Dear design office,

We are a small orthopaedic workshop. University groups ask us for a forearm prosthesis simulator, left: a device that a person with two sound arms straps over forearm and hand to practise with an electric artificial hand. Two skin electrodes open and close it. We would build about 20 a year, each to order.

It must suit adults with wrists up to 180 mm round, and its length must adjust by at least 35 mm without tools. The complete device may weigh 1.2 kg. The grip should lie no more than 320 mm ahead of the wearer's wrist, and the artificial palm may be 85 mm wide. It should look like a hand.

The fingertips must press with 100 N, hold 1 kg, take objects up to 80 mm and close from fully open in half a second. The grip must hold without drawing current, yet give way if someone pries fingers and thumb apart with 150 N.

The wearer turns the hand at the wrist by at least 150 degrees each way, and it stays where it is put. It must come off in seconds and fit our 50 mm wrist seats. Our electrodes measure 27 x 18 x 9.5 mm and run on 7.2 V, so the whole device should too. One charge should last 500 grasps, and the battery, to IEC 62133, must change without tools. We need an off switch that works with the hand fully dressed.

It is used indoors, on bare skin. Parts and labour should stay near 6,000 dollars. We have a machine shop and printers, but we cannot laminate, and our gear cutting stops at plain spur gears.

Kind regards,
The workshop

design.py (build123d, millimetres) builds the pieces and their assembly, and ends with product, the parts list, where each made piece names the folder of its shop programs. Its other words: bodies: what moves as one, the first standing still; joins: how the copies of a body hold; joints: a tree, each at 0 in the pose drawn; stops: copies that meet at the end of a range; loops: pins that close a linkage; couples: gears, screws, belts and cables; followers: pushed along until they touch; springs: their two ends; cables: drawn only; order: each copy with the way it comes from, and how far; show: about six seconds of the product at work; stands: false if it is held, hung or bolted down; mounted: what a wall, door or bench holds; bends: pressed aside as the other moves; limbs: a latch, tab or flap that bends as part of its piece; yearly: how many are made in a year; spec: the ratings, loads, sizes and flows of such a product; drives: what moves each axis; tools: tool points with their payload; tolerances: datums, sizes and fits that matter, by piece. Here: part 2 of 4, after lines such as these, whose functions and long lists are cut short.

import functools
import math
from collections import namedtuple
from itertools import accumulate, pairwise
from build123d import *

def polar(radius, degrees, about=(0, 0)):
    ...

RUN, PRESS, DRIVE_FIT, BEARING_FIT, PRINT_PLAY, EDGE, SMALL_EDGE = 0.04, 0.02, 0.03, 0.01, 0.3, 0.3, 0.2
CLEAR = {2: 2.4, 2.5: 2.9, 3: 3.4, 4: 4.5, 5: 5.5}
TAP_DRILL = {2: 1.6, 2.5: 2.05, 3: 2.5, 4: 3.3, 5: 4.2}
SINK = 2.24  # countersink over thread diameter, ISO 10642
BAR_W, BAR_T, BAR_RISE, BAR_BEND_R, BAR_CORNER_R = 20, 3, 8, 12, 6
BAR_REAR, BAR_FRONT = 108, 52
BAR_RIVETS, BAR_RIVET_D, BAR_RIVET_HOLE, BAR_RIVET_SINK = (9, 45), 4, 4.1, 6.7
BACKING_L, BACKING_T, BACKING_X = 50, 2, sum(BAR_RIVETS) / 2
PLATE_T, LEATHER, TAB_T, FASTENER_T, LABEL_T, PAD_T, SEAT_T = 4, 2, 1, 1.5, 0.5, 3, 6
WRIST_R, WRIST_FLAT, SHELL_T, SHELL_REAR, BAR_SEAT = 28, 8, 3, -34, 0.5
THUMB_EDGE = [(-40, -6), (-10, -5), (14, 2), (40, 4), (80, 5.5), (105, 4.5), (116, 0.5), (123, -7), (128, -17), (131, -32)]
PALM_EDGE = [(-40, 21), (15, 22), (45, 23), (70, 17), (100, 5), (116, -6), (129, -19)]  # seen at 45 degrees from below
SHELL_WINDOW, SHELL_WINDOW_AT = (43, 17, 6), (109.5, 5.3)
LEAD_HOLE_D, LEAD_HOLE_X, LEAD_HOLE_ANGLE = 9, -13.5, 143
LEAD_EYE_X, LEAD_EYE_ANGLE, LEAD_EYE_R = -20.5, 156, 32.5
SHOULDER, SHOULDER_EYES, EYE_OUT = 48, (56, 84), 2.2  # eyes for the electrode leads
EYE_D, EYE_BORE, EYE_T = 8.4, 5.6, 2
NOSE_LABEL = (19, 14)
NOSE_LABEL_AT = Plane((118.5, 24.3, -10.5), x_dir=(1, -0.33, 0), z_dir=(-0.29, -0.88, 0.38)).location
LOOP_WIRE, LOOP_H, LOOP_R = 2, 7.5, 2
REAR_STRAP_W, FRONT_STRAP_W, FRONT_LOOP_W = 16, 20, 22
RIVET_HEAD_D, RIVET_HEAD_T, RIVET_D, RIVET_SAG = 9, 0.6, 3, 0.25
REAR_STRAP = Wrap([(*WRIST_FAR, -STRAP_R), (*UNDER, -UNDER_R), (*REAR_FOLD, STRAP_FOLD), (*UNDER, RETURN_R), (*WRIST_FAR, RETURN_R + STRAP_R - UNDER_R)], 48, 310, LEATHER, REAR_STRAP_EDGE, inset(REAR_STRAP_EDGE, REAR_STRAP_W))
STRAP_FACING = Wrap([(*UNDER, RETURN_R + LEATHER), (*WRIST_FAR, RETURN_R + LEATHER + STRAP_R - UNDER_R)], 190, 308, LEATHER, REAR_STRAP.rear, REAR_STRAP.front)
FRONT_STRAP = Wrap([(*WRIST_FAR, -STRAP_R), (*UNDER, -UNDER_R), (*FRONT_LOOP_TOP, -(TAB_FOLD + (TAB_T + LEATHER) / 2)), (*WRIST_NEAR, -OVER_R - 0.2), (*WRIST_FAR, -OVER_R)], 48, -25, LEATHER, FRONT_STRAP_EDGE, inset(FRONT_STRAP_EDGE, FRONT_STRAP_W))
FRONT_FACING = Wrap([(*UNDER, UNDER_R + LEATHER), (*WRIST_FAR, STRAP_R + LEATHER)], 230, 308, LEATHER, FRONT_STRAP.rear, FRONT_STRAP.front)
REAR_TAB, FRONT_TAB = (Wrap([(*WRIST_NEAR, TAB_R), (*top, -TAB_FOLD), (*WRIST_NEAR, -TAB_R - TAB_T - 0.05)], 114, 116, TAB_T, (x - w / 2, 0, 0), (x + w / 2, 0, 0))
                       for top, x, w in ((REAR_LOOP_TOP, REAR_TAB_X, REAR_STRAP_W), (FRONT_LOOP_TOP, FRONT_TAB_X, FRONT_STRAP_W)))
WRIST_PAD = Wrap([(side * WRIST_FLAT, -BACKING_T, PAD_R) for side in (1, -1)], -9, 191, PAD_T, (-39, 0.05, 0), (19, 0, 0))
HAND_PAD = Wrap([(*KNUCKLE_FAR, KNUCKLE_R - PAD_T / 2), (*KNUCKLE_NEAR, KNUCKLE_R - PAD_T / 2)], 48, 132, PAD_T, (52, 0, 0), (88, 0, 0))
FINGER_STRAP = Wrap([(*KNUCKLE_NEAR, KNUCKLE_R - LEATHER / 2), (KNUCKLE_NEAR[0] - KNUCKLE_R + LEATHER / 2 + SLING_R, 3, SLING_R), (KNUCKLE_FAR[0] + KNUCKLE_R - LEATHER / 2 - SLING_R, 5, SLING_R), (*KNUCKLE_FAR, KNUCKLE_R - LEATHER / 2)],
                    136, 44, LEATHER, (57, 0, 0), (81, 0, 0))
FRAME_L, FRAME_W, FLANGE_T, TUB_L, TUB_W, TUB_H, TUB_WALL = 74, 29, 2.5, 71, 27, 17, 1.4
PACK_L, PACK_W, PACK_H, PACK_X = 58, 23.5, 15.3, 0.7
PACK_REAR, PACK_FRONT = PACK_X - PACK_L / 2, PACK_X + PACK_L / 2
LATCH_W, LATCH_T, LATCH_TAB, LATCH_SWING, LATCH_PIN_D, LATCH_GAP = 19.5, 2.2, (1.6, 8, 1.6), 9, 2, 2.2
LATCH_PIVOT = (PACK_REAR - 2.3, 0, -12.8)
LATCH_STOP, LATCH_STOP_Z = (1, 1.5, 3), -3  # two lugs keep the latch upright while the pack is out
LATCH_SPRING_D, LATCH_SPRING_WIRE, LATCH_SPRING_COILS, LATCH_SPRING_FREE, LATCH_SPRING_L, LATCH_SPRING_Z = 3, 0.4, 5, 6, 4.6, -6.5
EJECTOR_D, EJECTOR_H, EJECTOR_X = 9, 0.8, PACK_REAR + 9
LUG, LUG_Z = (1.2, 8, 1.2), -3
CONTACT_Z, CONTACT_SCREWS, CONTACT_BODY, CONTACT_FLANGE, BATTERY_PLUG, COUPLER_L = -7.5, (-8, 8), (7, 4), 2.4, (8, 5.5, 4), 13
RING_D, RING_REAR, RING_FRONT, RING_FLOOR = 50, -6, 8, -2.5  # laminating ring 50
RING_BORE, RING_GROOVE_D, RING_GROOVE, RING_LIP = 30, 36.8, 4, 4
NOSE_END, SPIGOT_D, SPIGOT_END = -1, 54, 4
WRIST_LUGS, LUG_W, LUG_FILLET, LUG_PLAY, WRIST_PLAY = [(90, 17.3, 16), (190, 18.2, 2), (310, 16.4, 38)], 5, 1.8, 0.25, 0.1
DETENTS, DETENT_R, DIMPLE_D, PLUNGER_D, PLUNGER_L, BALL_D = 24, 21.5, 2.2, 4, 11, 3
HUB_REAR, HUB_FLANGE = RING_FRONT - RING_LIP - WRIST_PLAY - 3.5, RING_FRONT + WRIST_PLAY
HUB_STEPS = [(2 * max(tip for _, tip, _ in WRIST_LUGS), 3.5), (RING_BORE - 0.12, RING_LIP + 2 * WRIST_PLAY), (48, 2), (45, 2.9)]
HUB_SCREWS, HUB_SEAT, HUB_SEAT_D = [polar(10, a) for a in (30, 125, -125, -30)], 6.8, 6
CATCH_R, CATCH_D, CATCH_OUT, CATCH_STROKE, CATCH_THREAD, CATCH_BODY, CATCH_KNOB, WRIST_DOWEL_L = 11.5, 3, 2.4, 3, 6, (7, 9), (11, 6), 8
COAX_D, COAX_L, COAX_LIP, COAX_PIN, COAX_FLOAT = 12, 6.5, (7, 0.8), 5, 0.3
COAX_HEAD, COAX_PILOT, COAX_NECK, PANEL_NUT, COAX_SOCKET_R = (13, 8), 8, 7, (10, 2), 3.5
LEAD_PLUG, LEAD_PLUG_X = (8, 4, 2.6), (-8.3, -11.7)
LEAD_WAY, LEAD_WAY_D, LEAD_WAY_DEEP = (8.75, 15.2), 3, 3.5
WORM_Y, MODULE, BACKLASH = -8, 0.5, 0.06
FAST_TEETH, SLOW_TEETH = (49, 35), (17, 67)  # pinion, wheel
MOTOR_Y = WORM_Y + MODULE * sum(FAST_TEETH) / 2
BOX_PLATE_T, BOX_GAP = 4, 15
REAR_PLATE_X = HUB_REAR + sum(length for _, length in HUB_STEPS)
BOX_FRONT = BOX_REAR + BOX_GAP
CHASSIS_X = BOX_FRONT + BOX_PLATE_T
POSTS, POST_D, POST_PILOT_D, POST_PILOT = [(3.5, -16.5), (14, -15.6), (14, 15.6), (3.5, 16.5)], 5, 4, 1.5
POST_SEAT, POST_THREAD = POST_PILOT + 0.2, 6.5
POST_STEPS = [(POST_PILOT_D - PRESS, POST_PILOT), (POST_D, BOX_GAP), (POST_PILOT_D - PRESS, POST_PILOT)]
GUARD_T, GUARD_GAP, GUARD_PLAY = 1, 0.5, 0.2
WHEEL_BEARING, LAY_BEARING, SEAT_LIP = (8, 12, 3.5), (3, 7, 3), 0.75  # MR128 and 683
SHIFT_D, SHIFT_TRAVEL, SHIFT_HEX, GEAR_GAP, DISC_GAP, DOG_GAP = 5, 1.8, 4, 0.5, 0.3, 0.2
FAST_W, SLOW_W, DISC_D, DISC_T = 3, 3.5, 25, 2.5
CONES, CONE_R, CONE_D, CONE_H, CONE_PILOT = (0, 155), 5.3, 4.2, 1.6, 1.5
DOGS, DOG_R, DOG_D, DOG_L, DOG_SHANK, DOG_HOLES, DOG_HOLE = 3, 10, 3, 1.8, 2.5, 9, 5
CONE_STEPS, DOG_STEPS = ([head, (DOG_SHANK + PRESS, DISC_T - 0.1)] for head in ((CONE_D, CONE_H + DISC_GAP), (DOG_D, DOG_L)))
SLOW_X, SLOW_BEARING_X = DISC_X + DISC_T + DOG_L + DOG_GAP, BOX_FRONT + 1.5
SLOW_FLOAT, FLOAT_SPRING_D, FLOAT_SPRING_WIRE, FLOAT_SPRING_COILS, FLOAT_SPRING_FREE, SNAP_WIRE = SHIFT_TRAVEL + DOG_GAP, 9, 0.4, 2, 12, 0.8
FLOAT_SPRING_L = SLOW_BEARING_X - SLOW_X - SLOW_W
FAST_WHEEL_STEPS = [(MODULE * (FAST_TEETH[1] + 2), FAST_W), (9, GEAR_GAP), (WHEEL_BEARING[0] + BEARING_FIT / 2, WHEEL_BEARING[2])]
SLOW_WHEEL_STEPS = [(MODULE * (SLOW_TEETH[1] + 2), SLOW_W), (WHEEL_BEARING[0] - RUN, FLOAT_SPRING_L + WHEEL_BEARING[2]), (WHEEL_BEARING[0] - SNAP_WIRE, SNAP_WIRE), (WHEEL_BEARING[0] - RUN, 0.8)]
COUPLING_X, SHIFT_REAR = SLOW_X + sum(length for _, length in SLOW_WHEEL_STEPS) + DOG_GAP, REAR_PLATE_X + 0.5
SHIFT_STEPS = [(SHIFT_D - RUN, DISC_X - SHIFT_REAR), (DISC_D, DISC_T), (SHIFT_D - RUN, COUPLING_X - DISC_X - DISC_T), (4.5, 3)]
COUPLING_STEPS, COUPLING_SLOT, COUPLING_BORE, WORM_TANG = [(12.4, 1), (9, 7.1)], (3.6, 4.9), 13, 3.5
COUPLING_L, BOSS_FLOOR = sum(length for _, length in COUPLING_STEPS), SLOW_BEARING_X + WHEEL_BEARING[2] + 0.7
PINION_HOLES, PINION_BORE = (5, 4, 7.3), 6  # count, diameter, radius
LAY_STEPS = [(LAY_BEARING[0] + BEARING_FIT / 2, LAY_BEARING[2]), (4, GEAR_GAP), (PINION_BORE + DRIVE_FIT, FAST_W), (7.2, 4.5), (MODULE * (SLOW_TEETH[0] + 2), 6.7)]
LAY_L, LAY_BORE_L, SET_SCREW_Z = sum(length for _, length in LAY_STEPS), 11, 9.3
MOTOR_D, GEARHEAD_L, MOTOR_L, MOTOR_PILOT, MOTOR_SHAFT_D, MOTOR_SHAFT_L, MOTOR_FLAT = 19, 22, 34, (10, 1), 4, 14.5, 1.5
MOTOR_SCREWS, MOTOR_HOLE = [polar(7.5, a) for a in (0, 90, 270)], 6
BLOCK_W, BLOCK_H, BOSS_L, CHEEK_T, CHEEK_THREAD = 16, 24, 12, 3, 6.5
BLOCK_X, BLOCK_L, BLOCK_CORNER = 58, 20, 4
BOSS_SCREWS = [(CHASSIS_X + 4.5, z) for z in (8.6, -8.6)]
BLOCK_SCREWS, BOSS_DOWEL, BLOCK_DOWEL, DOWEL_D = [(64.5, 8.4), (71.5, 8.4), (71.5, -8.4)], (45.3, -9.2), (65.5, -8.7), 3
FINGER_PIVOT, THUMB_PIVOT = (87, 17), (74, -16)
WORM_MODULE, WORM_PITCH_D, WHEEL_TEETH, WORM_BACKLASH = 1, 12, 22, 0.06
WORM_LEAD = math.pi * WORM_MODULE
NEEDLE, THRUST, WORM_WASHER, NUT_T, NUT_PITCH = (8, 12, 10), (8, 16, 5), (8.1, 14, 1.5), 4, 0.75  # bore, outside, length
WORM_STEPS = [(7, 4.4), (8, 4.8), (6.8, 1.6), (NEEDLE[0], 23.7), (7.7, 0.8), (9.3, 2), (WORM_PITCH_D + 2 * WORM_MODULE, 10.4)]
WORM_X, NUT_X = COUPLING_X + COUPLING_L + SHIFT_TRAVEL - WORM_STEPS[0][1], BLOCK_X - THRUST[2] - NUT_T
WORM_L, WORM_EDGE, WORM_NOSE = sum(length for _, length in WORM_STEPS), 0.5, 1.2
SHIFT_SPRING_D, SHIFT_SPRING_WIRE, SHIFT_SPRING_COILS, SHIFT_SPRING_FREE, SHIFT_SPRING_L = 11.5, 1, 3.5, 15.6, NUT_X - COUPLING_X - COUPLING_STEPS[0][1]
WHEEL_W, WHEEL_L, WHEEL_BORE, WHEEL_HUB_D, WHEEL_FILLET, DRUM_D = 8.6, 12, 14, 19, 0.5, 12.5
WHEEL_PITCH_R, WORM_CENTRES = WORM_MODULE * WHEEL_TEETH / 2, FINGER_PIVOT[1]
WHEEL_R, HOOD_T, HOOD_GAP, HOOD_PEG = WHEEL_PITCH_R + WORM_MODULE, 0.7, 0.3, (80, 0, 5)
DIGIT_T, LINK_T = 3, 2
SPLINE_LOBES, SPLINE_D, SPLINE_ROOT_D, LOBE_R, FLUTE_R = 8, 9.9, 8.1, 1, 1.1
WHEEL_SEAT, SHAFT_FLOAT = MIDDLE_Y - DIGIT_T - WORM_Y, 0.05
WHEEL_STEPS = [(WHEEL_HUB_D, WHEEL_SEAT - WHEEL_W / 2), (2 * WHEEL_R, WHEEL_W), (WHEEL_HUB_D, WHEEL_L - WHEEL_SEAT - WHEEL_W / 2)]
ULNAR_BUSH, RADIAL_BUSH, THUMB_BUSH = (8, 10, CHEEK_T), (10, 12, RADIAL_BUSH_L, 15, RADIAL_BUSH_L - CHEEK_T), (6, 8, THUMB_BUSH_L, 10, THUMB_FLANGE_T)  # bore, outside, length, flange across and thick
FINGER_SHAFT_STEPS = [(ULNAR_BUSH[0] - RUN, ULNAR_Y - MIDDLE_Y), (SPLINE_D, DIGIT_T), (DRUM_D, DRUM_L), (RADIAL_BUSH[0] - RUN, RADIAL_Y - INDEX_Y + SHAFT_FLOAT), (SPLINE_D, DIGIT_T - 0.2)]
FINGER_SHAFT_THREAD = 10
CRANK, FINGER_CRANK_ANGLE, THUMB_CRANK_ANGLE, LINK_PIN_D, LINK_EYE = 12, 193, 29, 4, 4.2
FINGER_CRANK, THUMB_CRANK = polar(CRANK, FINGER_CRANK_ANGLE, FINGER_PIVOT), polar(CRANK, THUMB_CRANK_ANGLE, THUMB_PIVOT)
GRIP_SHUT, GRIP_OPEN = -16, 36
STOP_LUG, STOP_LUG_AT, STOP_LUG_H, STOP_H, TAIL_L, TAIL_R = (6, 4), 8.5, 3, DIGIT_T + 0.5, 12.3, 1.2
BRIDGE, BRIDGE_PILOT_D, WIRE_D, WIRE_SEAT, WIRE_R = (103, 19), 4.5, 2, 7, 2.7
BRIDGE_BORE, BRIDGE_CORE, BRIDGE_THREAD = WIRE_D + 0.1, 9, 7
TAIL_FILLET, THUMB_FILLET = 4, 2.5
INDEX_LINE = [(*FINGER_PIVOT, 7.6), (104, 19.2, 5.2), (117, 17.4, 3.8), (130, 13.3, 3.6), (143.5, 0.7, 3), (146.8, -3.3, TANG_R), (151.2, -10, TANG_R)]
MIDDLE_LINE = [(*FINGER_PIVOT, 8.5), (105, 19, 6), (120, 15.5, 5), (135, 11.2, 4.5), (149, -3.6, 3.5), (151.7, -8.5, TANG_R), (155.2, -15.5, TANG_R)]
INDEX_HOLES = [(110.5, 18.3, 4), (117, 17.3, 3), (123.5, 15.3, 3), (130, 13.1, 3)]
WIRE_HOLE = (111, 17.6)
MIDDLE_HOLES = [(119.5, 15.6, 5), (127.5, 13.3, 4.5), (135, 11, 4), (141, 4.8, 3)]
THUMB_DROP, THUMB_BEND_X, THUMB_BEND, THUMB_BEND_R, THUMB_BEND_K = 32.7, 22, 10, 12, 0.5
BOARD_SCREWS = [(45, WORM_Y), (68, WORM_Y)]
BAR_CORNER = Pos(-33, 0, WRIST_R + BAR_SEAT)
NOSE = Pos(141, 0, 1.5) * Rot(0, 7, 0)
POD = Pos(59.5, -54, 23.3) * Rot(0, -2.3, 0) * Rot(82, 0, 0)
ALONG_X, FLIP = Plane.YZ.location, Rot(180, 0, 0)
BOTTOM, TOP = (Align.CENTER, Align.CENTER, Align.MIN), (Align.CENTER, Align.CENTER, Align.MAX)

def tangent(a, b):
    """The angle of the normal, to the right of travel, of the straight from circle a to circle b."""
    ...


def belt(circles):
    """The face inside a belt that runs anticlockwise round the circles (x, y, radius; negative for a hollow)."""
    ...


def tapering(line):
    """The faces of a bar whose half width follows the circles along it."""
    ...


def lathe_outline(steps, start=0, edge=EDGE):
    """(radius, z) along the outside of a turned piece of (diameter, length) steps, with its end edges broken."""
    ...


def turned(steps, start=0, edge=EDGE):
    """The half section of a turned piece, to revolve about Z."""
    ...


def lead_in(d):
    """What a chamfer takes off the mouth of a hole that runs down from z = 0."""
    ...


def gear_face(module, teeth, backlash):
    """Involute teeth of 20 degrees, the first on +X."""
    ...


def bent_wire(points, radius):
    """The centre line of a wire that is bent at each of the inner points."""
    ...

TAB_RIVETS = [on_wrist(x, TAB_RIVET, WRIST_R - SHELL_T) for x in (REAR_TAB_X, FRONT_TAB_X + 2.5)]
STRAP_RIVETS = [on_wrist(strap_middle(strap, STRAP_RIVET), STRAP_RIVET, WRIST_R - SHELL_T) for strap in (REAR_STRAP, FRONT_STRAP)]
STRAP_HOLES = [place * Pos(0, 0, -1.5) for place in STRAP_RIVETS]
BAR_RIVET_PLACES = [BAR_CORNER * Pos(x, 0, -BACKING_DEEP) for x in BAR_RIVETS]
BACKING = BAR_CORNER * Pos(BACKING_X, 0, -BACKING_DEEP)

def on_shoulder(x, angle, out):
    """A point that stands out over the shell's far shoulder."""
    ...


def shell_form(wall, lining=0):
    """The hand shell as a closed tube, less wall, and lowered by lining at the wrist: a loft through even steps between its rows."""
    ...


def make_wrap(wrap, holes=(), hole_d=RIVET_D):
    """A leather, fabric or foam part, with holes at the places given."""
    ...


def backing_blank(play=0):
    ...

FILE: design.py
# ---------------------------------------------------------------- Hand shell, straps and battery


def make_hand_shell():
    nose = Plane(NOSE * ALONG_X)
    pod = Plane(POD)
    below = Plane((0, 0, 0), x_dir=(1, 0, 0), z_dir=(0, -1, 1))
    with BuildPart() as shell:
        add(shell_form(0))
        split(bisect_by=nose.offset(NOSE_END), keep=Keep.BOTTOM)
        with Locations(nose.offset(NOSE_END)):
            Cylinder(SPIGOT_D / 2, SPIGOT_END - NOSE_END, align=BOTTOM)
        for depth, length, width, radius in ((FLANGE_T, FRAME_L - 0.4, FRAME_W + 0.8, 2), (36, FRAME_L + 10, FRAME_W + 1.6, 8)):
            with BuildSketch(pod.offset(-depth)):
                RectangleRounded(length + 1, width, radius)
        loft()
        with Locations(BAR_CORNER * Pos(BAR_FRONT / 2 + 1, 0, 0)):
            Box(BAR_FRONT - 2, BAR_W, 2, align=TOP)
        with Locations(nose.location * Pos(*polar(LEAD_EYE_R, LEAD_EYE_ANGLE), LEAD_EYE_X), *[Pos(on_shoulder(x, SHOULDER, EYE_OUT)) * ALONG_X for x in SHOULDER_EYES]):
            Cylinder(EYE_D / 2, EYE_T)
            Cylinder(EYE_BORE / 2, EYE_T, mode=Mode.SUBTRACT)
        add(shell_form(SHELL_T, BACKING_T).split(nose.offset(RING_REAR - 2), Keep.BOTTOM), mode=Mode.SUBTRACT)

        # Open toward thumb and palm, with a window over the far strut
        with BuildSketch(Plane.XZ):
            with BuildLine():
                Spline(*THUMB_EDGE)
                Polyline(THUMB_EDGE[-1], (THUMB_EDGE[-1][0], -50), (THUMB_EDGE[0][0], -50), THUMB_EDGE[0])
            make_face()
        extrude(amount=44, mode=Mode.SUBTRACT)
        with BuildSketch(below):
            with BuildLine():
                Spline(*PALM_EDGE)
                Polyline(PALM_EDGE[-1], (PALM_EDGE[-1][0], -50), (PALM_EDGE[0][0], -50), PALM_EDGE[0])
            make_face()
        extrude(amount=-70, mode=Mode.SUBTRACT)
        with BuildSketch(Plane.XZ.offset(-10)):
            with Locations(SHELL_WINDOW_AT):
                RectangleRounded(*SHELL_WINDOW)
        extrude(amount=-50, mode=Mode.SUBTRACT)

        # Seat of the wrist ring, holes for the leads, and land for the label
        with Locations(nose.offset(RING_REAR)):
            Cylinder(RING_D / 2 + 0.15, 20, align=BOTTOM, mode=Mode.SUBTRACT)
            Cylinder(RING_D / 2 - 2, 6, mode=Mode.SUBTRACT)
        with Locations(*[nose.location * Pos(0, 0, LEAD_HOLE_X) * Rot(0, 0, angle) * Rot(0, 90, 0) * Pos(0, 0, 28) for angle in (LEAD_HOLE_ANGLE, 180 - LEAD_HOLE_ANGLE)]):
            Cylinder(LEAD_HOLE_D / 2, 12, mode=Mode.SUBTRACT)
        with BuildSketch(NOSE_LABEL_AT):
            RectangleRounded(*NOSE_LABEL, 1)
        extrude(amount=-3)

        # Pocket of the battery frame, with a notch for its contacts
        with BuildSketch(pod):
            RectangleRounded(TUB_L + PRINT_PLAY, TUB_W + PRINT_PLAY, 1.6)
        extrude(amount=-TUB_H - 0.1, mode=Mode.SUBTRACT)
        with Locations(POD * Pos(TUB_L / 2 + 4, 0, 0)):
            Box(14, 23, 3.6 - CONTACT_Z, align=TOP, mode=Mode.SUBTRACT)

        # The backing plate and the rivets' inner heads lie sunk under the pad
        extrude(BACKING * Pos(0, 0, BACKING_T) * backing_blank(2 * PRINT_PLAY), -2 * BACKING_T, mode=Mode.SUBTRACT)
        with Locations(*[place * Pos(0, 0, -RIVET_SAG) for place in TAB_RIVETS + STRAP_RIVETS]):
            Cylinder(RIVET_HEAD_D / 2, BACKING_T + 1, align=TOP, mode=Mode.SUBTRACT)
        for places, d in ((TAB_RIVETS + STRAP_RIVETS, RIVET_D + 0.2), (BAR_RIVET_PLACES, BAR_RIVET_D + 0.4)):
            with Locations(*places):
                Cylinder(d / 2, 14, mode=Mode.SUBTRACT)
    return shell.part


def make_nose_label():
    with BuildPart() as label:
        with BuildSketch():
            RectangleRounded(*NOSE_LABEL, 1)
        extrude(amount=LABEL_T)
    return label.part


def make_wrist_pad():
    return make_wrap(WRIST_PAD)


def make_hand_pad():
    return make_wrap(HAND_PAD)


def make_finger_strap():
    return make_wrap(FINGER_STRAP)


def make_rear_strap():
    return make_wrap(REAR_STRAP, STRAP_HOLES[:1])


def make_strap_facing():
    return make_wrap(STRAP_FACING)


def make_front_strap():
    return make_wrap(FRONT_STRAP, STRAP_HOLES[1:])


def make_front_facing():
    return make_wrap(FRONT_FACING)


def make_rear_tab():
    return make_wrap(REAR_TAB, TAB_RIVETS[:1])


def make_front_tab():
    return make_wrap(FRONT_TAB, TAB_RIVETS[1:])


def loop_path(width):
    """A strap loop, open in the middle of the bar that the tab holds; it hangs toward -Y."""
    x = (width + LOOP_WIRE + 1.6) / 2
    return [(0.2, 0, 0), (x, 0, 0), (x, -LOOP_H, 0), (-x, -LOOP_H, 0), (-x, 0, 0), (-0.2, 0, 0)]


def make_wire(points, d, radius):
    path = bent_wire(points, radius)
    with BuildPart() as wire:
        with BuildSketch(Plane(points[0], z_dir=Vector(points[1]) - Vector(points[0]))):
            Circle(d / 2)
        sweep(path=path)
    return wire.part


def make_rear_loop():
    return make_wire(loop_path(REAR_STRAP_W), LOOP_WIRE, LOOP_R)


def make_front_loop():
    return make_wire(loop_path(FRONT_LOOP_W), LOOP_WIRE, LOOP_R)


def make_battery_frame():
    opening_rear = PACK_REAR - PRINT_PLAY - LATCH_T - LATCH_GAP
    with BuildPart() as frame:
        with BuildSketch():
            RectangleRounded(FRAME_L, FRAME_W, 2)
        extrude(amount=-FLANGE_T)
        fillet(frame.edges().group_by(Axis.Z)[-1], 1)
        with BuildSketch():
            RectangleRounded(TUB_L, TUB_W, 1.5)
        extrude(amount=-TUB_H)
        with BuildSketch():
            with Locations((PACK_X, 0)):
                RectangleRounded(PACK_L + 2 * PRINT_PLAY, TUB_W - 2 * TUB_WALL, 0.8)
            with Locations((opening_rear, 0)):
                Rectangle(8, LATCH_W + 2 * PRINT_PLAY, align=(Align.MIN, Align.CENTER))
        extrude(amount=-PACK_H, mode=Mode.SUBTRACT)
        with Locations((PACK_FRONT + PRINT_PLAY - LUG[0] / 2, 0, LUG_Z)):
            Box(*LUG)
        with Locations((PACK_REAR - PRINT_PLAY - LATCH_STOP[0] / 2, 0, LATCH_STOP_Z)), GridLocations(0, LATCH_W + 2 * PRINT_PLAY - LATCH_STOP[1], 1, 2):
            Box(*LATCH_STOP, align=TOP)
        with Locations(Plane.XZ.location * Pos(LATCH_PIVOT[0], LATCH_PIVOT[2])):
            Cylinder((LATCH_PIN_D + 0.1) / 2, TUB_W, mode=Mode.SUBTRACT)  # the walls of the shell's pocket keep the pin in
        with Locations(Pos(PACK_REAR - PRINT_PLAY - LATCH_T + 1 - LATCH_SPRING_L, 0, LATCH_SPRING_Z) * ALONG_X):
            Cylinder(LATCH_SPRING_D / 2 + 0.2, 3, align=BOTTOM, mode=Mode.SUBTRACT)
        with Locations(Pos(TUB_L / 2, 0, CONTACT_Z) * ALONG_X):
            Box(CONTACT_BODY[0] + PRINT_PLAY, CONTACT_BODY[1] + PRINT_PLAY, 6, align=TOP, mode=Mode.SUBTRACT)
            with Locations(*[(y, 0) for y in CONTACT_SCREWS]):
                Cylinder(1.7 / 2, 4.7, align=TOP, mode=Mode.SUBTRACT)
        with Locations((EJECTOR_X, 0, -PACK_H)):
            Cylinder((EJECTOR_D + PRINT_PLAY) / 2, EJECTOR_H, align=TOP, mode=Mode.SUBTRACT)
        with Locations((33.3, -1.5)):
            Cylinder(1.5, 0.4, align=TOP, mode=Mode.SUBTRACT)
    return frame.part


def make_battery_latch():
    """A lever about the origin, whose tab lies over the pack's ledge. Its hub passes between the frame's stops, and a rebate in each edge meets them."""
    face, top = PACK_REAR - PRINT_PLAY - LATCH_PIVOT[0], -LATCH_PIVOT[2]
    with BuildPart() as latch:
        with BuildSketch(Plane.XZ):
            Circle(face)
            with Locations((face, 0)):
                Rectangle(LATCH_T, top, align=(Align.MAX, Align.MIN))
            Circle((LATCH_PIN_D + 0.2) / 2, mode=Mode.SUBTRACT)
        extrude(amount=LATCH_W / 2, both=True)
        with BuildSketch(Plane.XZ):
            Polygon((face, top), (face, top - LATCH_TAB[2]), (face + LATCH_TAB[0], top - LATCH_TAB[2]), (face + LATCH_TAB[0], top - 1), (face + 0.6, top), align=None)
        extrude(amount=LATCH_TAB[1] / 2, both=True)
        with Locations(Pos(face - LATCH_T + 1, 0, LATCH_SPRING_Z + top) * ALONG_X):
            Cylinder(LATCH_SPRING_D / 2 + 0.2, 2, align=TOP, mode=Mode.SUBTRACT)
        with GridLocations(0, LATCH_W, 1, 2):
            Box(3 * face, 2 * LATCH_STOP[1], 3 * face, mode=Mode.SUBTRACT)
            with Locations((face, 0, LATCH_STOP_Z + top + PRINT_PLAY)):
                Box(2 * LATCH_STOP[0], 2 * LATCH_STOP[1], top, align=TOP, mode=Mode.SUBTRACT)
    return latch.part


def make_battery_pack():
    with BuildPart() as pack:
        with BuildSketch():
            with Locations((PACK_X, 0)):
                RectangleRounded(PACK_L, PACK_W, 0.8)
        extrude(amount=-PACK_H)
        with BuildSketch(Plane.XZ):
            Polygon((PACK_REAR, -PACK_H), (PACK_REAR + 2.5, -PACK_H), (PACK_REAR, -5), align=None)
        extrude(amount=PACK_W, both=True, mode=Mode.SUBTRACT)
        with Locations((PACK_REAR, 0, 0)):
            Box(2 * LATCH_TAB[0], LATCH_TAB[1] + 0.6, LATCH_TAB[2] + 0.1, align=TOP, mode=Mode.SUBTRACT)
        with Locations((PACK_FRONT, 0, LUG_Z)):
            Box(2 * LUG[0], LUG[1] + 0.6, LUG[2] + 0.6, mode=Mode.SUBTRACT)
        with Locations((24, 3.3)):
            Cylinder(1, 0.8, align=TOP, mode=Mode.SUBTRACT)  # charge lamp
    return pack.part


def make_battery_contacts():
    """Two spring pins in a flanged block; the flange bears on z = 0."""
    reach = TUB_L / 2 - PACK_FRONT
    with BuildPart() as block:
        with BuildSketch():
            SlotOverall(21, 5)
            with Locations(*[(y, 0) for y in CONTACT_SCREWS]):
                Circle(CLEAR[2] / 2, mode=Mode.SUBTRACT)
        extrude(amount=CONTACT_FLANGE)
        Box(BATTERY_PLUG[1] + 1.2, 5, 3.5, align=BOTTOM)
        with BuildSketch(Plane.XY.offset(1.5)):
            RectangleRounded(BATTERY_PLUG[1] - 2 * PRESS, BATTERY_PLUG[2] - 2 * PRESS, 1)
        extrude(amount=2, mode=Mode.SUBTRACT)
        Box(*CONTACT_BODY, reach - 0.8, align=TOP)
        with GridLocations(3.5, 0, 2, 1):
            Cylinder(0.7, reach, align=TOP)
    return block.part


def make_plug(length, width, height):
    """A moulded plug or coupler that stands on z = 0."""
    with BuildPart() as plug:
        with BuildSketch():
            RectangleRounded(width, height, min(width, height) / 4)
        extrude(amount=length)
    return plug.part


# ---------------------------------------------------------------- Quick-release wrist


def lug_outline(play=0):
    core = RING_BORE / 2 - 0.3 + play
    with BuildSketch() as outline:
        Circle(core)
        for angle, tip, span in WRIST_LUGS:
            with BuildLine(mode=Mode.PRIVATE):
                middle = CenterArc((0, 0), tip - LUG_W / 2, angle - span / 2, span)
            SlotArc(middle, LUG_W + 2 * play)
        fillet([v for v in outline.vertices() if abs(math.hypot(v.X, v.Y) - core) < 1e-3 and abs(v.Y) > 1e-3], LUG_FILLET - play)
    return outline.sketch


RING_STEPS = [(RING_D, 2), (RING_D - 1, 2), (RING_D, 2), (RING_D - 1, 2), (RING_D, RING_FRONT - RING_REAR - 8)]
RING_NOTCHES, HUB_LUGS = Rot(0, 0, 180) * lug_outline(LUG_PLAY), lug_outline()
PLUNGERS = [polar(DETENT_R, a) for a in (45, 225)]
CATCH, WRIST_DOWEL, WRIST_DOWEL_HOLE = (0, CATCH_R), (0, -CATCH_R), WRIST_DOWEL_L - CATCH_OUT + 0.5


def make_wrist_ring():
    """The two shallow grooves key the adhesive. The floor pilots the coaxial plug, and is tapped M6 x 0.75 for the catch."""
    with BuildPart() as ring:
        revolve(turned(RING_STEPS, RING_REAR), Axis.Z)
        with Locations((0, 0, RING_FLOOR)):
            Cylinder(RING_BORE / 2, 20, align=BOTTOM, mode=Mode.SUBTRACT)
        with Locations((0, 0, RING_FRONT - RING_LIP)):
            Cylinder(RING_GROOVE_D / 2, RING_GROOVE, align=TOP, mode=Mode.SUBTRACT)
        with Locations((0, 0, RING_FRONT)):
            add(lead_in(RING_BORE), mode=Mode.SUBTRACT)
        extrude(Plane.XY.offset(RING_FRONT) * RING_NOTCHES, amount=-RING_LIP, mode=Mode.SUBTRACT)
        with Locations(*[(*p, RING_FRONT) for p in PLUNGERS]):
            Hole(PLUNGER_D / 2, PLUNGER_L)
        for at, d in (((0, 0), COAX_PILOT), (CATCH, CATCH_THREAD)):
            with Locations(Pos(*at, RING_REAR) * FLIP):
                CounterSinkHole(d / 2, d / 2 + EDGE, RING_FLOOR - RING_REAR + 1, 90)
    return ring.part


def lead_way():
    with BuildSketch() as way:
        SlotCenterPoint((LEAD_WAY[0] / 2, LEAD_WAY[1] / 2), LEAD_WAY, LEAD_WAY_D)
    return way.sketch


def make_wrist_hub():
    """The coaxial socket goes in from the front, ready wired, and its wires lie in an open channel."""
    with BuildPart() as hub:
        revolve(turned(HUB_STEPS[1:], HUB_REAR + HUB_STEPS[0][1], 0), Axis.Z)
        extrude(Plane.XY.offset(HUB_REAR) * HUB_LUGS, amount=HUB_STEPS[0][1])
        with Locations((0, 0, REAR_PLATE_X)):
            CounterBoreHole(COAX_LIP[0] / 2, COAX_D / 2, REAR_PLATE_X - HUB_REAR - COAX_LIP[1])
            add(lead_in(COAX_D), mode=Mode.SUBTRACT)
        extrude(Plane.XY.offset(REAR_PLATE_X) * lead_way(), amount=-LEAD_WAY_DEEP, mode=Mode.SUBTRACT)
        with Locations(*[Pos(*p, HUB_REAR) * FLIP for p in HUB_SCREWS]):
            CounterBoreHole(CLEAR[3] / 2, HUB_SEAT_D / 2, HUB_SEAT - HUB_REAR)
        with Locations(Pos(*WRIST_DOWEL, HUB_REAR) * FLIP):
            CounterSinkHole((CATCH_D - PRESS) / 2, CATCH_D / 2 + EDGE, WRIST_DOWEL_HOLE, 90)
        with Locations((0, 0, HUB_FLANGE)), PolarLocations(DETENT_R, DETENTS):
            Cone(DIMPLE_D / 2, 0, DIMPLE_D / 2, align=BOTTOM, mode=Mode.SUBTRACT)
    return hub.part


COAX_STEPS = [COAX_HEAD, (COAX_PILOT - RUN, RING_FLOOR - RING_REAR - 0.5), (COAX_NECK, PANEL_NUT[1] + 0.8), (COAX_PIN, 6.2)]
COAX_REAR = RING_REAR - COAX_HEAD[1]


def coax_socket(x, angle):
    """The floor of a socket in the coaxial plug's head, with Z pointing out of it."""
    return Pos(0, 0, x) * Rot(0, 0, angle) * Pos(COAX_SOCKET_R, 0, 0) * ALONG_X


SUPPLY_SOCKET = coax_socket(RING_REAR - COAX_HEAD[1] / 2, LEAD_HOLE_ANGLE)
LEAD_SOCKETS = [coax_socket(x, 180 - LEAD_HOLE_ANGLE) for x in LEAD_PLUG_X]


def make_coaxial_plug():
    """Its closed head has a keyed socket for the pack and one for each electrode."""
    with BuildPart() as plug:
        revolve(turned(COAX_STEPS, COAX_REAR), Axis.Z)
        for places, (length, width, height) in (([SUPPLY_SOCKET], BATTERY_PLUG), (LEAD_SOCKETS, LEAD_PLUG)):
            with Locations(*places):
                add(make_plug(length, width - 2 * PRESS, height - 2 * PRESS), mode=Mode.SUBTRACT)
    return plug.part


def make_coaxial_socket():
    with BuildPart() as socket:
        Cylinder(COAX_D / 2 - PRESS, COAX_L, align=BOTTOM)
        Cylinder(COAX_PIN / 2 + COAX_FLOAT, COAX_L - 1, align=BOTTOM, mode=Mode.SUBTRACT)
    return socket.part


def make_catch():
    """The body of an indexing plunger; its collar bears on z = 0."""
    with BuildPart() as body:
        Cylinder(CATCH_THREAD / 2, RING_FLOOR - RING_REAR, align=BOTTOM)
        extrude(hexagon(CATCH_BODY[0]), -CATCH_BODY[1])
        Hole((CATCH_D + RUN) / 2)
    return body.part

def make_catch_pin():
    return make_pin([CATCH_KNOB, (CATCH_D, CATCH_BODY[1] + RING_FLOOR - RING_REAR + CATCH_OUT)], -CATCH_BODY[1] - CATCH_KNOB[1])


def make_plunger():
    with BuildPart() as plunger:
        Cylinder((PLUNGER_D - RUN) / 2, PLUNGER_L, align=TOP)
        Cylinder(BALL_D / 2 + 0.03, 1.5 * BALL_D, align=TOP, mode=Mode.SUBTRACT)
    return plunger.part


def make_ball():
    with BuildPart() as ball:
        Sphere(BALL_D / 2)
    return ball.part


# ---------------------------------------------------------------- Two-speed gearbox


def lead_notch(wall=0):
    """The open channel along the top of the gearbox, in which the wrist wires lie."""
    with BuildSketch() as notch:
        with Locations((LEAD_WAY[0], LEAD_WAY[1] + 5)):
            SlotCenterToCenter(10, LEAD_WAY_D + 2 * wall, rotation=90)
    return notch.sketch


def box_outline(wall=0):
    """The gearbox's outline round the slow wheel, the posts and the fast pinion, less wall."""
    slow, fast = ((y, 0, MODULE * (teeth / 2 + 1) + GUARD_GAP) for y, teeth in ((WORM_Y, SLOW_TEETH[1]), (MOTOR_Y, FAST_TEETH[0])))
    posts = [(*p, POST_D / 2 + GUARD_PLAY) for p in POSTS]
    with BuildSketch() as outline:
        add(belt([(y, z, r + GUARD_T - wall) for y, z, r in (slow, *posts[:2], fast, *posts[2:])]))
        add(lead_notch(wall), mode=Mode.SUBTRACT)
    return outline.sketch


def make_gear_guard():
    """It closes the gearbox between the plates and keeps the grease in; the posts locate it."""
    with BuildPart() as guard:
        with BuildSketch():
            add(box_outline())
            add(box_outline(GUARD_T), mode=Mode.SUBTRACT)
        extrude(amount=BOX_GAP - GUARD_PLAY)
    return guard.part


def make_rear_plate():
    """Both bearings are a sliding fit in it, so that it goes on over them without force."""
    with BuildPart() as plate:
        extrude(box_outline(), BOX_PLATE_T)
        with Locations(*HUB_SCREWS):
            Hole(3 / 2)
        for y, (_, outside, width) in ((WORM_Y, WHEEL_BEARING), (MOTOR_Y, LAY_BEARING)):
            with Locations((y, 0, BOX_PLATE_T)):
                CounterBoreHole(outside / 2 - SEAT_LIP, (outside + 2 * BEARING_FIT) / 2, width)
                add(lead_in(outside), mode=Mode.SUBTRACT)
        with Locations(*[(*p, BOX_PLATE_T) for p in POSTS]):
            CounterSinkHole(POST_PILOT_D / 2, POST_PILOT_D / 2 + SMALL_EDGE, POST_SEAT, 90)
        with Locations(*[Pos(*p) * FLIP for p in POSTS]):
            CounterSinkHole(CLEAR[2.5] / 2, SINK * 2.5 / 2, counter_sink_angle=90)
    return plate.part


def cheek_threads():
    """A hole across the chassis that is tapped M2.5 from both ends."""
    return Solid.revolve(turned([(2.5, CHEEK_THREAD), (TAP_DRILL[2.5], BLOCK_W - 2 * CHEEK_THREAD), (2.5, CHEEK_THREAD)], -BLOCK_W / 2, 0), 360, Axis.Z)


def make_gear_plate():
    """The gearbox's front plate, with the boss that houses the coupling and carries the cheeks."""
    with BuildPart() as plate:
        extrude(box_outline(), BOX_PLATE_T)
        with Locations((WORM_Y, 0, BOX_PLATE_T)):
            Box(BLOCK_W, BLOCK_H, BOSS_L, align=BOTTOM)
        with Locations((WORM_Y, 0, BOX_PLATE_T + BOSS_L)):
            CounterSinkHole(COUPLING_BORE / 2, COUPLING_BORE / 2 + EDGE, CHASSIS_X + BOSS_L - BOSS_FLOOR, 90)
        with Locations(Pos(WORM_Y, 0) * FLIP):
            CounterBoreHole(WHEEL_BEARING[1] / 2 - SEAT_LIP, (WHEEL_BEARING[1] - BEARING_FIT) / 2, SLOW_BEARING_X - BOX_FRONT + WHEEL_BEARING[2])
            add(lead_in(WHEEL_BEARING[1]), mode=Mode.SUBTRACT)
        with Locations((MOTOR_Y, 0, BOX_PLATE_T)):
            CounterBoreHole(MOTOR_HOLE / 2, MOTOR_PILOT[0] / 2, MOTOR_PILOT[1] + 0.2)
        with Locations(*[Pos(MOTOR_Y + y, z) * FLIP for y, z in MOTOR_SCREWS], *[Pos(*p, BOX_PLATE_T) for p in POSTS]):
            CounterSinkHole(CLEAR[2.5] / 2, SINK * 2.5 / 2, BOX_PLATE_T, 90)
        with Locations(*[Pos(*p) * FLIP for p in POSTS]):
            CounterSinkHole(POST_PILOT_D / 2, POST_PILOT_D / 2 + SMALL_EDGE, POST_SEAT, 90)
        with Locations(*[Pos(WORM_Y, z, x - BOX_FRONT) * Rot(0, 90, 0) for x, z in BOSS_SCREWS]):
            add(cheek_threads(), mode=Mode.SUBTRACT)
        with Locations(Pos(WORM_Y - BLOCK_W / 2, BOSS_DOWEL[1], BOSS_DOWEL[0] - BOX_FRONT) * Rot(0, -90, 0)):
            CounterSinkHole((DOWEL_D - PRESS) / 2, DOWEL_D / 2 + EDGE, BLOCK_W, 90)
        with Locations(Pos(WORM_Y, 0, BOARD_SCREWS[0][0] - BOX_FRONT) * Rot(-90, 0, 0)):
            Cylinder(2 / 2, BLOCK_H / 2, align=BOTTOM, mode=Mode.SUBTRACT)
    return plate.part


def make_post():
    with BuildPart() as post:
        revolve(turned(POST_STEPS, -POST_PILOT, SMALL_EDGE), Axis.Z)
        Hole(TAP_DRILL[2.5] / 2)
        with Locations(Pos(0, 0, BOX_GAP + POST_PILOT), Pos(0, 0, -POST_PILOT) * Rot(180, 0, 0)):
            Hole(2.5 / 2, POST_THREAD)
    return post.part


def make_loose_wheel(steps, teeth):
    """A wheel that turns on the shift shaft: z = 0 faces the clutch disc, and its hub runs in a ball bearing."""
    with BuildPart() as wheel:
        extrude(gear_face(MODULE, teeth, BACKLASH), steps[0][1], (0, 0, 1))
        revolve(turned([(steps[1][0], steps[0][1] + steps[1][1]), *steps[2:]], 0, SMALL_EDGE), Axis.Z)
        with Locations(FLIP):
            CounterSinkHole(SHIFT_D / 2, SHIFT_D / 2 + EDGE, counter_sink_angle=90)
    return wheel.part


def make_fast_wheel():
    with BuildPart() as wheel:
        add(make_loose_wheel(FAST_WHEEL_STEPS, FAST_TEETH[1]))
        with Locations(*[Pos(*polar(CONE_R, -a)) * FLIP for a in CONES]):
            CounterSinkHole(CONE_PILOT / 2, CONE_D / 2, FAST_W, 90)
    return wheel.part


def make_slow_wheel():
    """Its hub slides in the bearing, and has the groove of a round wire snap ring."""
    with BuildPart() as wheel:
        add(make_loose_wheel(SLOW_WHEEL_STEPS, SLOW_TEETH[1]))
        with Locations(FLIP), PolarLocations(DOG_R, DOG_HOLES):
            CounterSinkHole(DOG_HOLE / 2, DOG_HOLE / 2 + SMALL_EDGE, counter_sink_angle=90)
    return wheel.part


def make_fast_pinion():
    with BuildPart() as pinion:
        extrude(gear_face(MODULE, FAST_TEETH[0], BACKLASH), FAST_W, (0, 0, 1))
        Hole(PINION_BORE / 2)
        with PolarLocations(PINION_HOLES[2], PINION_HOLES[0]):
            Hole(PINION_HOLES[1] / 2)
    return pinion.part


def make_lay_shaft():
    """The slow pinion is cut on it; a set screw holds it on the motor shaft's flat."""
    width = LAY_STEPS[-1][1]
    with BuildPart() as shaft:
        revolve(turned([*LAY_STEPS[:-2], (LAY_STEPS[-2][0], LAY_STEPS[-2][1] + 1)], 0, SMALL_EDGE), Axis.Z)
        extrude(Plane.XY.offset(LAY_L) * gear_face(MODULE, SLOW_TEETH[0], BACKLASH), width, (0, 0, -1))
        with Locations((0, 0, LAY_L)):
            Hole(MOTOR_SHAFT_D / 2, LAY_BORE_L)
        with Locations(Pos(0, 0, SET_SCREW_Z) * Rot(0, 90, 0)):
            Cylinder(3 / 2, 6, align=BOTTOM, mode=Mode.SUBTRACT)
    return shaft.part


def hexagon(across_flats):
    with BuildSketch() as sketch:
        RegularPolygon(across_flats / 2, 6, major_radius=False)
    return sketch.sketch


def hexagon_flats(across_flats):
    """What is milled off a round to leave a hexagon."""
    with BuildSketch() as sketch:
        Circle(across_flats)
        add(hexagon(across_flats), mode=Mode.SUBTRACT)
    return sketch.sketch


CONE_PLACES, DOG_PLACES = [polar(CONE_R, a) for a in CONES], [polar(DOG_R, 360 * k / DOGS) for k in range(DOGS)]
CONE_OUTLINE = [(CONE_D / 2 - CONE_H, 0), (CONE_D / 2, CONE_H), *lathe_outline(CONE_STEPS, 0, SMALL_EDGE)[2:]]


def make_shift_shaft():
    """It carries the clutch disc, and drives the coupling by its hexagon."""
    rear = SHIFT_STEPS[0][1]
    with BuildPart() as shaft:
        revolve(turned(SHIFT_STEPS), Axis.Z)
        extrude(Plane.XY.offset(COUPLING_X - SHIFT_REAR) * hexagon_flats(SHIFT_HEX - RUN), SHIFT_STEPS[-1][1], mode=Mode.SUBTRACT)
        with Locations(*[Pos(*p, rear) * FLIP for p in CONE_PLACES], *[Pos(*p, rear + DISC_T) for p in DOG_PLACES]):
            Hole(DOG_SHANK / 2, DISC_T)
    return shaft.part


def make_cone_pin():
    """Pressed into the clutch disc up to its shoulder; its hardened nose is z = 0."""
    with BuildPart() as pin:
        with BuildSketch(Plane.XZ):
            Polygon((0, 0), *CONE_OUTLINE, (0, CONE_OUTLINE[-1][1]), align=None)
        revolve()
    return pin.part


def make_dog_pin():
    return make_pin(DOG_STEPS)


def make_coupling():
    """The shift spring holds it on the shaft's hexagon, and its fork slides on the worm's tang."""
    width, depth = COUPLING_SLOT
    with BuildPart() as coupling:
        revolve(turned(COUPLING_STEPS, 0, SMALL_EDGE), Axis.Z)
        extrude(hexagon(SHIFT_HEX), COUPLING_L, mode=Mode.SUBTRACT)
        with BuildSketch(Plane.YZ):
            with Locations((0, COUPLING_L)):
                Rectangle(width, 2 * depth)
                RegularPolygon(width / 2 + EDGE, 4)
        extrude(amount=COUPLING_BORE, both=True, mode=Mode.SUBTRACT)
    return coupling.part


def make_gear_motor():
    """Its front face is z = 0 and its body lies toward +Z; two solder tags stand on its back."""
    with BuildPart() as motor:
        revolve(turned([(MOTOR_PILOT[0] - RUN, MOTOR_PILOT[1]), (MOTOR_D, GEARHEAD_L - 0.5), (MOTOR_D - 1, 0.5), (MOTOR_D, MOTOR_L - 2), (MOTOR_D - 2, 2)], -MOTOR_PILOT[1]), Axis.Z)
        Cylinder(MOTOR_SHAFT_D / 2 + 0.01, 16, mode=Mode.SUBTRACT)
        with Locations(*MOTOR_SCREWS):
            Cylinder(2.5 / 2, 5, align=BOTTOM, mode=Mode.SUBTRACT)
        with Locations((0, 3, GEARHEAD_L + MOTOR_L)), GridLocations(7, 0, 2, 1):
            Box(1.6, 0.5, 2, align=BOTTOM)
    return motor.part


def make_motor_shaft():
    with BuildPart() as shaft:
        revolve(turned([(MOTOR_SHAFT_D - 0.01, MOTOR_SHAFT_L + 7.9)], -MOTOR_SHAFT_L), Axis.Z)
        with Locations((MOTOR_FLAT + 1, 0, -4)):
            Box(2, 4, MOTOR_SHAFT_L, align=TOP, mode=Mode.SUBTRACT)
    return shaft.part


def make_tube(bore, outside, length):
    """A ring, washer or fitted coil spring that stands on z = 0."""
    with BuildPart() as tube:
        Cylinder(outside / 2, length, align=BOTTOM)
        Hole(bore / 2)
    return tube.part


def make_shift_spring():
    return make_tube(SHIFT_SPRING_D - 2 * SHIFT_SPRING_WIRE, SHIFT_SPRING_D, SHIFT_SPRING_L)


def make_float_spring():
    return make_tube(FLOAT_SPRING_D - 2 * FLOAT_SPRING_WIRE, FLOAT_SPRING_D, FLOAT_SPRING_L)


def make_latch_spring():
    return make_tube(LATCH_SPRING_D - 2 * LATCH_SPRING_WIRE, LATCH_SPRING_D, LATCH_SPRING_L)


# ---------------------------------------------------------------- Worm drive and digits

WORM_ROOT_R = WORM_PITCH_D / 2 - 1.25 * WORM_MODULE
WORM_ROOT_W = WORM_LEAD / 2 + WORM_BACKLASH - 2.5 * WORM_MODULE * math.tan(math.radians(20))
WORM_GROOVE_Z = FINGER_PIVOT[0] - WORM_X - WORM_LEAD / 4  # a groove crosses +X here, so that one lies under the wheel


def make_worm():
    """One start, right-handed. Its tail has the coupling's tang and the thrust nut's M8 x 0.75 thread."""
    flare, top = 2.5 * math.tan(math.radians(20)), WORM_ROOT_R + 2.5
    section = Face(Wire.make_polygon([(WORM_ROOT_R, 0, -WORM_ROOT_W / 2), (top, 0, -WORM_ROOT_W / 2 - flare), (top, 0, WORM_ROOT_W / 2 + flare), (WORM_ROOT_R, 0, WORM_ROOT_W / 2)]))
    groove = Solid.sweep(section, Wire([Edge.make_helix(WORM_LEAD, WORM_LEAD, WORM_ROOT_R)]), is_frenet=True)
    with BuildPart() as thread:
        with Locations((0, 0, WORM_L)):
            Cylinder(WORM_STEPS[-1][0] / 2, WORM_STEPS[-1][1], rotation=(0, 0, 45), align=TOP)
        chamfer(thread.edges().sort_by(Axis.Z)[-1], WORM_NOSE)
        for turn in range(-3, 3):
            add(Pos(0, 0, WORM_GROOVE_Z + turn * WORM_LEAD) * groove, mode=Mode.SUBTRACT)
    with BuildPart() as worm:
        revolve(turned([*WORM_STEPS[:-2], (WORM_STEPS[-2][0], WORM_STEPS[-2][1] + 1)], 0, WORM_EDGE), Axis.Z)
        add(thread.part)
        with GridLocations(0, WORM_TANG + 4, 1, 2):
            Box(10, 4, WORM_STEPS[0][1], align=BOTTOM, mode=Mode.SUBTRACT)
    return worm.part


def wheel_flank(side, depth, z):
    """The point of the wheel's flank that touches the worm's thread, z beside the worm's axis and depth toward the wheel."""
    radius, rise, flare = math.hypot(depth, z), WORM_LEAD / math.tau, math.tan(math.radians(20))
    flank = side * ((WORM_LEAD / 2 + WORM_BACKLASH) / 2 - flare * (radius - WORM_PITCH_D / 2)) + rise * math.atan2(z, depth)
    slope = side * flare * depth / radius + rise * z / radius ** 2
    x, y = WORM_CENTRES - depth, (depth - WORM_PITCH_D / 2) / slope
    return Vector(x, y, z).rotate(Axis.Z, math.degrees((flank - y) / WHEEL_PITCH_R))


def wheel_gap(z):
    """The outline at z of a tooth gap on +X: two flanks that roll on the worm's thread, and a round root that clears its crest."""
    crest, root = (math.sqrt((WORM_PITCH_D / 2 + high * WORM_MODULE) ** 2 - z ** 2) for high in (1, 1.25))
    rim = WORM_CENTRES - WHEEL_R
    left, right = ([wheel_flank(side, crest + (rim - crest) * k / 4, z) for k in range(5)] for side in (-1, 1))
    floor = Edge.make_three_point_arc(left[0], (WORM_CENTRES - root, WORM_LEAD * math.atan2(z, root) / math.tau, z), right[0])
    down, up = (Edge.make_spline(flank, parameters=list(range(len(flank)))) for flank in (left[::-1], right))
    return Wire([down, floor, up, Edge.make_line(right[-1], left[-1])])


def make_worm_wheel():
    """Case-hardened, lapped with its worm and phosphated; it runs in EP grease. Its throated teeth wrap the worm, and are centred on z = 0."""
    gap = Solid.make_loft([wheel_gap((WHEEL_W / 2 + 0.1) * k / 3) for k in range(-3, 4)])
    with BuildPart() as wheel:
        revolve(turned(WHEEL_STEPS, -WHEEL_SEAT, 0), Axis.Z)
        fillet(wheel.edges().filter_by(GeomType.CIRCLE).group_by(Axis.Z)[-2].sort_by(SortBy.RADIUS)[0], WHEEL_FILLET)
        with Locations(Pos(0, 0, WHEEL_L - WHEEL_SEAT), Pos(0, 0, -WHEEL_SEAT) * FLIP):
            CounterSinkHole(WHEEL_BORE / 2, WHEEL_BORE / 2 + EDGE, WHEEL_L / 2, 90)
        with PolarLocations(0, WHEEL_TEETH, 180 / WHEEL_TEETH):
            add(gap, mode=Mode.SUBTRACT)
    return wheel.part


def make_worm_hood():
    """It covers worm and wheel and holds their grease. The cheeks close its sides, and a peg in the radial one locates it."""
    inside, rear = WORM_STEPS[-1][0] / 2 + HOOD_GAP, BLOCK_X + BLOCK_L
    front, high, drum, bevel = WORM_X + WORM_L + HOOD_GAP, inside + HOOD_T, WHEEL_R + HOOD_GAP + HOOD_T, 2.2
    with BuildPart() as hood:
        with BuildSketch(Plane.XY.offset(GUARD_PLAY)):
            with Locations((rear, 0)):
                Rectangle(front + HOOD_T - rear, 2 * high, align=(Align.MIN, Align.CENTER))
        extrude(amount=BLOCK_W - GUARD_PLAY)
        fillet(hood.edges().filter_by(Axis.X).group_by(Axis.Y)[0].sort_by(Axis.Z)[-1], inside)
        with Locations((*FINGER_PIVOT, BLOCK_W - bevel)):
            Cylinder(drum, BLOCK_W - bevel - STOP_H - GUARD_PLAY, align=TOP)
            Cone(drum, drum - bevel, bevel, align=BOTTOM)
        extrude(worm_block_outline(), BLOCK_W, mode=Mode.SUBTRACT)
        with Locations(FINGER_PIVOT):
            Cylinder(WHEEL_R + HOOD_GAP, (BLOCK_W + WHEEL_W) / 2 + 0.5, align=BOTTOM, mode=Mode.SUBTRACT)
            Hole(WHEEL_HUB_D / 2 + HOOD_GAP)
        with BuildSketch(Plane.YZ.offset(rear)):
            SlotCenterToCenter(BLOCK_W, 2 * inside, rotation=90)
        extrude(amount=front - rear, mode=Mode.SUBTRACT)
        with Locations((*HOOD_PEG[:2], BLOCK_W)):
            Cylinder(HOOD_PEG[2] / 2 - GUARD_PLAY / 2, CHEEK_T - 1, align=BOTTOM)
    return hood.part


def worm_block_outline(corners=2):
    """Its front corners are cut back for the thumb's pin and, but for the land of the finger's tail, for the wheel."""
    with BuildSketch() as outline:
        with Locations((BLOCK_X + BLOCK_L / 2, 0)):
            Rectangle(BLOCK_L, BLOCK_H)
        chamfer(outline.vertices().group_by(Axis.X)[-1].sort_by(Axis.Y)[:corners], BLOCK_CORNER)
    return outline.sketch


def make_worm_block():
    """The two needle cups are pressed in flush, one from each end."""
    with BuildPart() as block:
        extrude(worm_block_outline(), BLOCK_W)
        extrude(worm_block_outline(1), STOP_H)
        with Locations(*[(*p, BLOCK_W / 2) for p in BLOCK_SCREWS]):
            add(cheek_threads(), mode=Mode.SUBTRACT)
        with Locations((*BLOCK_DOWEL, BLOCK_W)):
            CounterSinkHole((DOWEL_D - PRESS) / 2, DOWEL_D / 2 + EDGE, counter_sink_angle=90)
        with Locations(*[Pos(BLOCK_X + BLOCK_L * (1 + side) / 2, 0, BLOCK_W / 2) * Rot(0, 90 * side, 0) for side in (1, -1)]):
            CounterSinkHole((NEEDLE[1] - PRESS) / 2, NEEDLE[1] / 2 + EDGE, BLOCK_L / 2, 90)
        with Locations(Pos(BOARD_SCREWS[1][0], 0, BLOCK_W / 2) * Rot(-90, 0, 0)):
            Cylinder(2 / 2, BLOCK_H / 2, align=BOTTOM, mode=Mode.SUBTRACT)
    return block.part


CHEEK_WINDOW, CHEEK_WINDOW_AT, CHEEK_HOLES, CHEEK_NOSE = (15, 10, 3), (54.5, 0), [(41.5, 0, 5), (68.5, 0.3, 5)], [(89, -4, 4.5), (98.5, 6.2, 4.2)]
STOP_LUG_PLACE = Pos(*FINGER_PIVOT) * Rot(0, 0, math.degrees(tangent(*MIDDLE_LINE[:2])) + 90 + GRIP_SHUT) * Pos(STOP_LUG_AT, -MIDDLE_LINE[0][2])


def cheek_blank(nose=(), holes=CHEEK_HOLES):
    """The cheek's outline, its window for the thrust nut and the thrust bearing, and its lightening holes."""
    edge = BLOCK_H / 2
    with BuildSketch() as blank:
        add(belt([(CHASSIS_X + 1, edge - 1, 1), (CHASSIS_X + 1, 1 - edge, 1), (61, -edge - 6, -6), (*THUMB_PIVOT, 6.5), *nose, (*FINGER_PIVOT, 9.5), (74.5, edge + 3, -3)]))
        with Locations(CHEEK_WINDOW_AT):
            RectangleRounded(*CHEEK_WINDOW, mode=Mode.SUBTRACT)
        for x, z, d in holes:
            with Locations((x, z)):
                Circle(d / 2, mode=Mode.SUBTRACT)
    return blank.sketch


def cheek_fits(bush_d):
    return (FINGER_PIVOT, bush_d), (THUMB_PIVOT, THUMB_BUSH[0]), (BOSS_DOWEL, DOWEL_D), (BLOCK_DOWEL, DOWEL_D)


def make_cheek(blank, bush_d, outer_face):
    """Bush, pin and dowels all enter from the thumb's side, which is up."""
    with BuildPart() as cheek:
        extrude(blank, CHEEK_T)
        for at, d in cheek_fits(bush_d):
            with Locations((*at, CHEEK_T)):
                CounterSinkHole(d / 2, d / 2 + EDGE, counter_sink_angle=90)
        with Locations(*[Pos(*p, outer_face) * Rot(0 if outer_face else 180, 0, 0) for p in BOSS_SCREWS + BLOCK_SCREWS]):
            CounterSinkHole(CLEAR[2.5] / 2, SINK * 2.5 / 2, counter_sink_angle=90)
    return cheek.part


def make_radial_cheek():
    return make_cheek(cheek_blank(holes=[*CHEEK_HOLES, HOOD_PEG]), RADIAL_BUSH[1], CHEEK_T)


def stop_lug():
    with BuildSketch() as lug:
        with Locations(STOP_LUG_PLACE):
            RectangleRounded(*STOP_LUG, 0.5, align=(Align.MIN, Align.MAX))
    return lug.sketch


def make_ulnar_cheek():
    """Its nose closes the worm's hood and carries the lug that ends the closing stroke."""
    with BuildPart() as cheek:
        add(make_cheek(cheek_blank(CHEEK_NOSE), ULNAR_BUSH[1], 0))
        extrude(stop_lug(), CHEEK_T + STOP_LUG_H)
    return cheek.part


def bush_steps(outside, length, flange=None, flange_t=0):
    return [(flange, flange_t), (outside + DRIVE_FIT, length - flange_t)] if flange else [(outside + DRIVE_FIT, length)]


def make_bush(bore, *sizes):
    """Its bore is reamed again after it is pressed in."""
    with BuildPart() as bush:
        revolve(turned(bush_steps(*sizes), 0, SMALL_EDGE), Axis.Z)
        Hole(bore / 2)
    return bush.part


def make_ulnar_bush():
    return make_bush(*ULNAR_BUSH)


def make_radial_bush():
    return make_bush(*RADIAL_BUSH)


def make_thumb_bush():
    """Its flange reaches out to the link's plane; a shim on its other end keeps the thumb off the cheek."""
    return make_bush(*THUMB_BUSH)


def make_worm_washer():
    """It takes the worm's thrust while the hand opens; the ball bearing takes that of the grip."""
    return make_tube(*WORM_WASHER)


def lobed_spline(play=0):
    """The round lobes that drive a finger, with a flute on +X. The shaft's play comes off all round."""
    flute, lobe = (SPLINE_ROOT_D / 2 + FLUTE_R, -FLUTE_R), (SPLINE_D / 2 - LOBE_R, LOBE_R)
    return belt([(*polar(out, 180 * k / SPLINE_LOBES), r - play / 2) for k, (out, r) in enumerate([flute, lobe] * SPLINE_LOBES)])


def make_finger_shaft():
    """A spline for each finger, and between them the drum on which the tolerance ring slips."""
    ends = list(accumulate(length for _, length in FINGER_SHAFT_STEPS))
    with BuildPart() as shaft:
        revolve(turned(FINGER_SHAFT_STEPS), Axis.Z)
        for k in (1, 4):
            with BuildSketch(Plane.XY.offset(ends[k])):
                Circle(DRUM_D / 2)
                add(lobed_spline(RUN), mode=Mode.SUBTRACT)
            extrude(amount=-FINGER_SHAFT_STEPS[k][1], mode=Mode.SUBTRACT)
        Hole(TAP_DRILL[4] / 2)
        with Locations((0, 0, ends[-1])):
            Hole(4 / 2, FINGER_SHAFT_THREAD)
    return shaft.part


def digit_blank(line, holes, ears=()):
    """A perforated digit as cut; each ear is a circle that is faired into its hub."""
    with BuildSketch() as blank:
        add(tapering(line) + [belt([line[0], ear]) for ear in ears])
        for x, y, d in holes:
            with Locations((x, y)):
                Circle(d / 2, mode=Mode.SUBTRACT)
    return blank.sketch


def index_blank():
    return digit_blank(INDEX_LINE, INDEX_HOLES, [(*FINGER_CRANK, 4.6)])


def middle_blank():
    """The underside of its tail lies level on the worm block when the hand is fully open."""
    drop, root = FINGER_PIVOT[1] - BLOCK_H / 2, MIDDLE_LINE[0][2] - 2
    with BuildSketch() as blank:
        add(digit_blank(MIDDLE_LINE, MIDDLE_HOLES))
        with Locations(Pos(*FINGER_PIVOT) * Rot(0, 0, -GRIP_OPEN)):
            add(belt([(0, root - drop, root), (-TAIL_L, TAIL_R - drop, TAIL_R)]))
        fillet(blank.vertices().sort_by_distance(polar(MIDDLE_LINE[0][2], 180, FINGER_PIVOT))[0], TAIL_FILLET)
    return blank.sketch


def make_finger(blank, holes):
    with BuildPart() as finger:
        extrude(blank, DIGIT_T, (0, 0, 1))
        extrude(Pos(*FINGER_PIVOT) * lobed_spline(), DIGIT_T, (0, 0, 1), mode=Mode.SUBTRACT)
        for at, d in holes:
            with Locations(at):
                Hole(d / 2)
    return finger.part


def make_index_finger():
    return make_finger(index_blank(), [(FINGER_CRANK, LINK_PIN_D), (BRIDGE, CLEAR[3])])


def make_middle_finger():
    return make_finger(middle_blank(), [(BRIDGE, BRIDGE_PILOT_D), (WIRE_HOLE, BRIDGE_BORE)])


THUMB_EYE = polar(CRANK, THUMB_CRANK_ANGLE + THUMB_DROP)
THUMB_BEND_LENGTH = math.radians(THUMB_BEND) * (THUMB_BEND_R + THUMB_BEND_K * DIGIT_T)
THUMB_BEND_AXIS = Axis((THUMB_BEND_X, 0, -THUMB_BEND_R), (0, 1, 0))
THUMB_TIP = Pos(THUMB_BEND_AXIS.position) * Rot(0, THUMB_BEND, 0) * Pos(-THUMB_BEND_X - THUMB_BEND_LENGTH, 0, THUMB_BEND_R)
